**Background**
Laboratories that measure scarce samples, such as nucleic acids, need a reusable semi-micro cuvette: an open cell that holds liquid in a spectrophotometer's beam. It must give the usual 10 mm light path with much less liquid than a standard cell. Users fill it by pipette, compare it with a blank, wash it and use it again.

**Goals**
- Path error changes a reading by no more than 1%.
- Usable from 260 to 2,200 nm. The empty cell passes at least 75% of the light.
- At most 1 ml of sample covers the highest beam centre by 5 mm.
- Holds 1.2 ml with at least 5 mm free below the rim.
- A 1,000 microlitre pipette tip, about 1 mm across at its end, finds its way in from 3.5 mm off centre.
- The user can see and feel which way the cell faces.
- Stands on a 10 degree slope, empty or filled.

**Constraints**
- Fits holders for cells 12.5 mm square. Their sprung pockets are 12.65 to 13 mm square and 30 mm deep, and press the cell against a reference wall.
- The beam is central in the pocket, up to 3 mm wide and high, with its centre 8.5, 15 or 20 mm above the holder's floor.
- At least 12 mm stands above the holder for the fingers. Total height is at most 50 mm.
- Bears a 5 N pinch on the sides and a tissue pressed on the clear faces with 3 N.
- Withstands water, ethanol, a short bleach rinse and an autoclave at 121 °C, without leaking or tainting the sample.
- 20,000 a year, made by an optical glass workshop. It has no presses or moulds, and cuts no strip from plate narrower than twice the plate's thickness.

**Design reasoning**

## 1. What the beam and the sample ask of the chamber

The path is fixed at 10 mm, so only the chamber's width and floor height can save liquid. The hardest case is the 20 mm beam, where liquid must stand 25 mm above the holder's floor.

- **A full 10 mm square chamber** with its floor at 3.2 mm needs 10 × 10 × 21.8 = 2.18 ml. It misses the 1 ml limit.
- **A 2 mm slot** saves more, but clips a 3 mm beam.
- **A 4 mm slot** needs 4 × 10 × 21.8 = 0.87 ml. I choose this.

The slot must also allow for the holder. A 12.5 mm cell pushed to one side of a 13 mm pocket sits 0.25 mm off the beam's centre. Half the slot is 2 mm and half the beam 1.5 mm, so 0.25 mm of clear liquid remains on the tight side.

The floor is 3.2 mm up. The lowest beam reaches down to 8.5 − 1.5 = 7 mm, so 3.8 mm lies between it and the floor. Each millimetre of floor height saves 40 microlitres.

## 2. One glass throughout

Ordinary borosilicate glass absorbs strongly below about 320 nm, so it fails at 260 nm. Clear acrylic softens near 105 °C, so it fails in the autoclave. Quartz glass passes the required band and bears the heat and the cleaning liquids.

All pieces are quartz glass, including those outside the beam. They then expand alike in the bonding furnace and in the autoclave.

## 3. Let the frame's thickness set the path

I consider two ways to place the windows.

- **Windows set between the side walls.** The path then depends on how accurately two loose plates are spaced during bonding.
- **Windows laid over a frame.** The path is the frame's thickness, which can be lapped and measured before the windows go on.

I choose the second. The frame is 10 mm thick. The standard outside leaves (12.5 − 10) / 2 = 1.25 mm for each window.

Glue would add to the path and put another material in contact with the sample. The seams are therefore fused by heat alone, and they are also the only seals.

## 4. A frame of three pieces

A U cut from one plate would save two seams. But a grinding pin leaves round corners at the floor, and the walls of a 4 mm slot are hard to polish once it is cut.

I use two side walls with a base between them. Their chamber faces are finished while the pieces are loose, and the floor corners come out square.

- **Side walls:** (12.5 − 4) / 2 = 4.25 mm thick, 10 mm along the path and 45 mm high.
- **Base:** 4 mm wide, 10 mm along the path and 3.2 mm thick. Its width spaces the walls.

## 5. Height, and a mouth that guides the pipette

The 45 mm height leaves 15 mm above a 30 mm holder. I rate the cell at 1.4 ml, which stands at 3.2 + 1,400 / 40 = 38.2 mm. That is 6.8 mm below the rim and 2.8 mm below the funnel.

A bare 4 mm slot would catch a tip that comes down 3.5 mm off centre. The side walls therefore slope back over the top 4 mm, opening the mouth to 9 mm. The outer edge of a 1 mm tip is then 4 mm off centre, inside the 4.5 mm half-width.

The mouth can't open much further. Each wall is 1.75 mm thick at the rim, and the outer bevel takes 0.3 mm, so the window seam is 1.45 mm wide there. A 10 mm mouth would cut it to 0.95 mm, and I want at least 1 mm everywhere.

## 6. Finishes that show the right way round

The windows are clear and polished. The outsides of the side walls are matt, so the fingers find the grip and the eye finds the beam direction. The frame's underside and the funnel's slopes are matt too; the chamber's walls and floor are polished.

All twelve outer edges have 0.3 mm bevels. They resist chipping and lead the cell into the sprung pocket.

## 7. Handling loads on thin glass

The weakest places are at the open rim. I treat a 5 mm high strip there as a simply supported beam.

- **Window:** 3 N across the 9 mm mouth gives 3 × 9 / 4 = 6.75 N mm. Stress is 6 × 6.75 / (5 × 1.25²) = 5.2 MPa.
- **Side wall:** 5 N across 10 mm gives 12.5 N mm. Taking the strip as 1.75 mm thick throughout, stress is 6 × 12.5 / (5 × 1.75²) = 4.9 MPa.

Sound quartz glass bears roughly 50 MPa for a short time. A chip or deep scratch lowers that, which is another reason for the bevels.

## Making the pieces

At 20,000 a year, cold cutting and batch polishing suit the workshop. Pressed faces would need polishing anyway.

- **Side walls:** cut from plate. The chamber face is polished and the funnel ground while both can be reached.
- **Base:** cut from drawn bar. At 4 × 3.2 mm in section, it is too narrow for the workshop to cut from plate. Its edges stay sharp, so no groove forms at the seams.
- **Windows:** cut from plate as plain rectangles. The inner face is polished before bonding, because it can't be reached afterwards.
- **Grinding stock:** about 0.25 mm stays on each land of the frame. A wall twisted by 0.1 degree is 45 × tan 0.1° = 0.08 mm out at the rim; the rest covers scatter in cutting and placing.

There are no bought parts.

## Order of assembly

1. Wash and dry the pieces.
2. Set the base in a square jig and bring a side wall to each side, with a 4 mm gauge in the slot. Fuse and anneal.
3. Lap and polish both lands of the frame as one, to 10 mm.
4. Lay on the rear window, then the front one. Fuse and anneal.
5. Plug the mouth. Grind the outside to size, bevel the edges and polish the outer window faces.
6. Wash, test for leaks, and measure the outside, path and transmission.

## Check against the brief

| Target | Verdict |
|---|---|
| Path error within 1% | To be tested. The frame is lapped to ±0.05 mm, or 0.5%. |
| 260 to 2,200 nm, 75% when empty | To be tested. Four faces losing about 4% each leave 0.96⁴ = 85%. |
| At most 1 ml at the highest beam | Met: 0.87 ml. |
| 1.2 ml with 5 mm free | Met: its surface is at 33.2 mm, leaving 11.8 mm. |
| Tip enters from 3.5 mm off centre | Met: 0.5 mm remains to the mouth's edge. |
| Facing seen and felt | Met: two matt sides, two clear faces. |
| Stands on 10 degrees | Met: with the centre of mass about 21.6 mm up and 5.95 mm from centre to the foot's edge, it tips at about 15 degrees. Filled to 1.4 ml, that centre stays near 21.5 mm. |
| Fits the holder | Met if the outside is held to 12.5 ±0.1 mm: the largest cell has 0.05 mm of play in a 12.65 mm pocket. |
| Clears the beam | To be tested. At nominal size 0.25 mm remains on the tight side, and any offset of the slot in the cell takes from it. |
| 12 mm grip; 50 mm height | Met: 15 mm and 45 mm. |
| Pinch and wiping | Met by calculation: about 5 MPa at the rim. |
| Cleaning, autoclave and leaks | To be tested on fused cells. |
| 20,000 a year | To be tested: batch work suits the volume, but the output is unproved. |

The empty cell weighs 11.6 g: 5.25 cm³ at 2.203 g/cm³.

Some weaknesses stay open, to be settled before release. The side walls aren't masked, so a wide or off-centre beam passes through glass beside the sample and falsifies the reading. Side walls of black quartz glass would block it; the buyer must be asked whether they are needed. A wide pipette tip can wedge in the slot, so the taper of the users' tips must be compared with its 4 mm width. The square body also enters the holder turned by 90 degrees, with only the finish to warn the user; a beam arrow on a side wall, not in the model yet, is a second question for the buyer. Ultrasonic baths and freezing liquid may crack it, and long contact with alkali etches it; the instructions must warn against all three.

design.py (build123d, millimetres) builds the pieces and their assembly, and ends with product, the parts list, where each made piece names the folder of its shop programs. Its other words: joins: how the copies of a body hold; order: each copy with the way it comes from, and how far; yearly: how many are made in a year; spec: the ratings, loads, sizes and flows of such a product.

FILE: design.py
from build123d import *

WIDTH = 12.5  # square; fits the standard cuvette holder
HEIGHT = 45
PATH = 10  # light path, window to window
SLOT = 4  # width of the chamber
BASE = 3.2  # below the lowest standard beam height, 8.5
MOUTH = 9  # width of the funnel at the rim
FUNNEL = 4  # depth of the funnel
BEVEL = 0.3  # on the cell's twelve outer edges: against chipping, and a lead-in to the holder

WINDOW = (WIDTH - PATH) / 2
WALL = (WIDTH - SLOT) / 2
RIM = (WIDTH - MOUTH) / 2


def make_window():
    """Polished plate. The face at z = 0 is wetted and fused; the outer face is bevelled."""
    with BuildPart() as window:
        with BuildSketch():
            Rectangle(WIDTH, HEIGHT, align=(Align.CENTER, Align.MIN))
        extrude(amount=WINDOW)
        chamfer(window.edges().group_by(Axis.Z)[-1], BEVEL)
        with BuildSketch() as outline:  # the side walls' bevels run on across the window
            Rectangle(WIDTH, HEIGHT, align=(Align.CENTER, Align.MIN))
            chamfer(outline.vertices(), BEVEL)
        extrude(amount=WINDOW, mode=Mode.INTERSECT)
    return window.part


def make_side_wall():
    """Bar whose width sets the light path. The face at z = 0 is the matt grip."""
    with BuildPart() as wall:
        with BuildSketch(Plane.YZ) as section:
            Polygon((0, 0), (HEIGHT, 0), (HEIGHT, RIM), (HEIGHT - FUNNEL, WALL), (0, WALL), align=None)
            chamfer(section.vertices().group_by(Axis.Y)[0], BEVEL)
        extrude(amount=PATH / 2, both=True)
    return wall.part


def make_base():
    """Block that forms the chamber's floor and spaces the side walls."""
    with BuildPart() as base:
        with BuildSketch():
            Rectangle(SLOT, PATH)
        extrude(amount=BASE)
    return base.part


if __name__ == "__main__":
    window, side_wall, base = make_window(), make_side_wall(), make_base()
    front = Plane.XZ.offset(PATH / 2).location
    left = Plane.YZ.offset(-WIDTH / 2).location
    opposite = Rot(0, 0, 180)
    assembly = Compound(children=[
        Location() * base,  # Base-1
        left * side_wall,  # Side wall-1
        opposite * left * side_wall,  # Side wall-2
        front * window,  # Window-1
        opposite * front * window,  # Window-2
    ])

QUARTZ = "quartz glass"
WALLS = ["Side wall-1", "Side wall-2"]
WINDOWS = ["Window-1", "Window-2"]

GRIP = {"grip": "Side wall-1", "at": [-WIDTH / 2, 0, HEIGHT - 7]}  # on the matt sides, above the holder
WIPE = 40  # stroke of the tissue down a window
EMPTY, FILLED = 0.11, 0.13  # weight in N, dry and with the rated 1.4 ml
POCKET = 30  # depth of a usual holder
SPRING_AT = 8  # its leaf spring meets the cell this far down
DRAG = 1.2  # N: an assumed spring of 2 N, friction 0.3 on two faces
HOLDER = {"mate": "cuvette holder", "hold": "the instrument", "source": "estimated",
          "by": ["friction of the holder's leaf spring", "weight"]}


def act(name, curve, hand=GRIP, **words):
    """A thing that the user does, from the first point of its curve to the last."""
    return {"act": name, "from": curve[0][0], "to": curve[-1][0], "curve": curve, "source": "worked", **hand, **words}


def held_still(at):
    """One hand holds the cell still; the other moves the mate, which meets the cell here and goes down."""
    return {"hold": "Side wall-1", "at": at, "source": "estimated"}


product = {
    "name": "Semi-micro quartz cuvette, 10 mm path",
    "yearly": 20000,
    "pieces": {
        # The frame is matt outside and in the funnel; its seams and the chamber's walls and floor are polished.
        "Base": {"folder": "base", "material": QUARTZ, "finish": "frosted glass", "inside": "clear"},
        "Side wall": {"folder": "side_wall", "material": QUARTZ, "finish": "frosted glass", "inside": "clear"},
        "Window": {"folder": "window", "material": QUARTZ, "finish": "clear"},
    },
    # The seams are bonded by heat in a furnace, without glue or frit; they are the only seals.
    # Walls and base are fused oversize about a gauge in the slot, and the frame's lands are lapped as one to the light path.
    # The windows follow; then the outside is ground to size, bevelled and polished as one block.
    "joins": [[wall, "Base-1", "weld"] for wall in WALLS]
    + [[pane, land, "weld"] for pane in WINDOWS for land in ["Base-1", *WALLS]],
    "order": [
        {"group": "frame", "steps": [
            {"put": ["Base-1"]},
            {"put": ["Side wall-1"], "from": [-1, 0, 0], "travel": 10},
            {"put": ["Side wall-2"], "from": [1, 0, 0], "travel": 10},
        ]},
        {"put": ["@frame"]},
        {"put": ["Window-2"], "from": [0, 1, 0], "travel": 10},
        {"put": ["Window-1"], "from": [0, -1, 0], "travel": 10},
    ],
    "spec": {
        "size": [WIDTH, WIDTH, HEIGHT],
        "grams": 11.6,
        "mates": [["Window-1", "cuvette"]],  # the face is the outside of all five fused pieces
        "wetted": ["Base-1", *WALLS, *WINDOWS],
        "meets": ["water", "ethanol", "bleach", "autoclave"],  # bleach only as a short rinse
        "range_c": [0, 121],
        "acts": [
            act("lift", [[0, EMPTY], [50, EMPTY]], mate="bench", by=["weight"]),
            act("rinse and fill by pipette", [[0, 0], [FUNNEL, 0.2], [25, 0.2]], held_still([-MOUTH / 2, 0, HEIGHT]),
                mate="tip 1000", by=["the tip sliding down the funnel and the wall"]),
            act("tilt to clear bubbles", [[0, 0], [20, 0.7]], mate="hand", by=["weight"]),  # degrees, N mm
            act("wipe the windows", [[0, 0], [1, 1], [WIPE, 0.8]], held_still([0, -WIDTH / 2, (HEIGHT + WIPE) / 2]),
                mate="lens tissue", by=["friction of the tissue"]),
            act("put into the holder", [[0, -FILLED], [SPRING_AT, -FILLED], [SPRING_AT + 1, 2],
                [SPRING_AT + 3, DRAG - FILLED], [POCKET - 0.1, DRAG - FILLED], [POCKET, 3]], **HOLDER),
            act("take out of the holder", [[POCKET, 1.6], [POCKET - 1, DRAG + FILLED],
                [SPRING_AT + 3, DRAG + FILLED], [SPRING_AT, FILLED], [0, FILLED]], **HOLDER),
            act("pour out", [[0, 0], [45, 1.5], [90, 2.1], [120, 1.6]], mate="waste beaker", by=["weight"]),  # degrees, N mm
        ],
    },
}
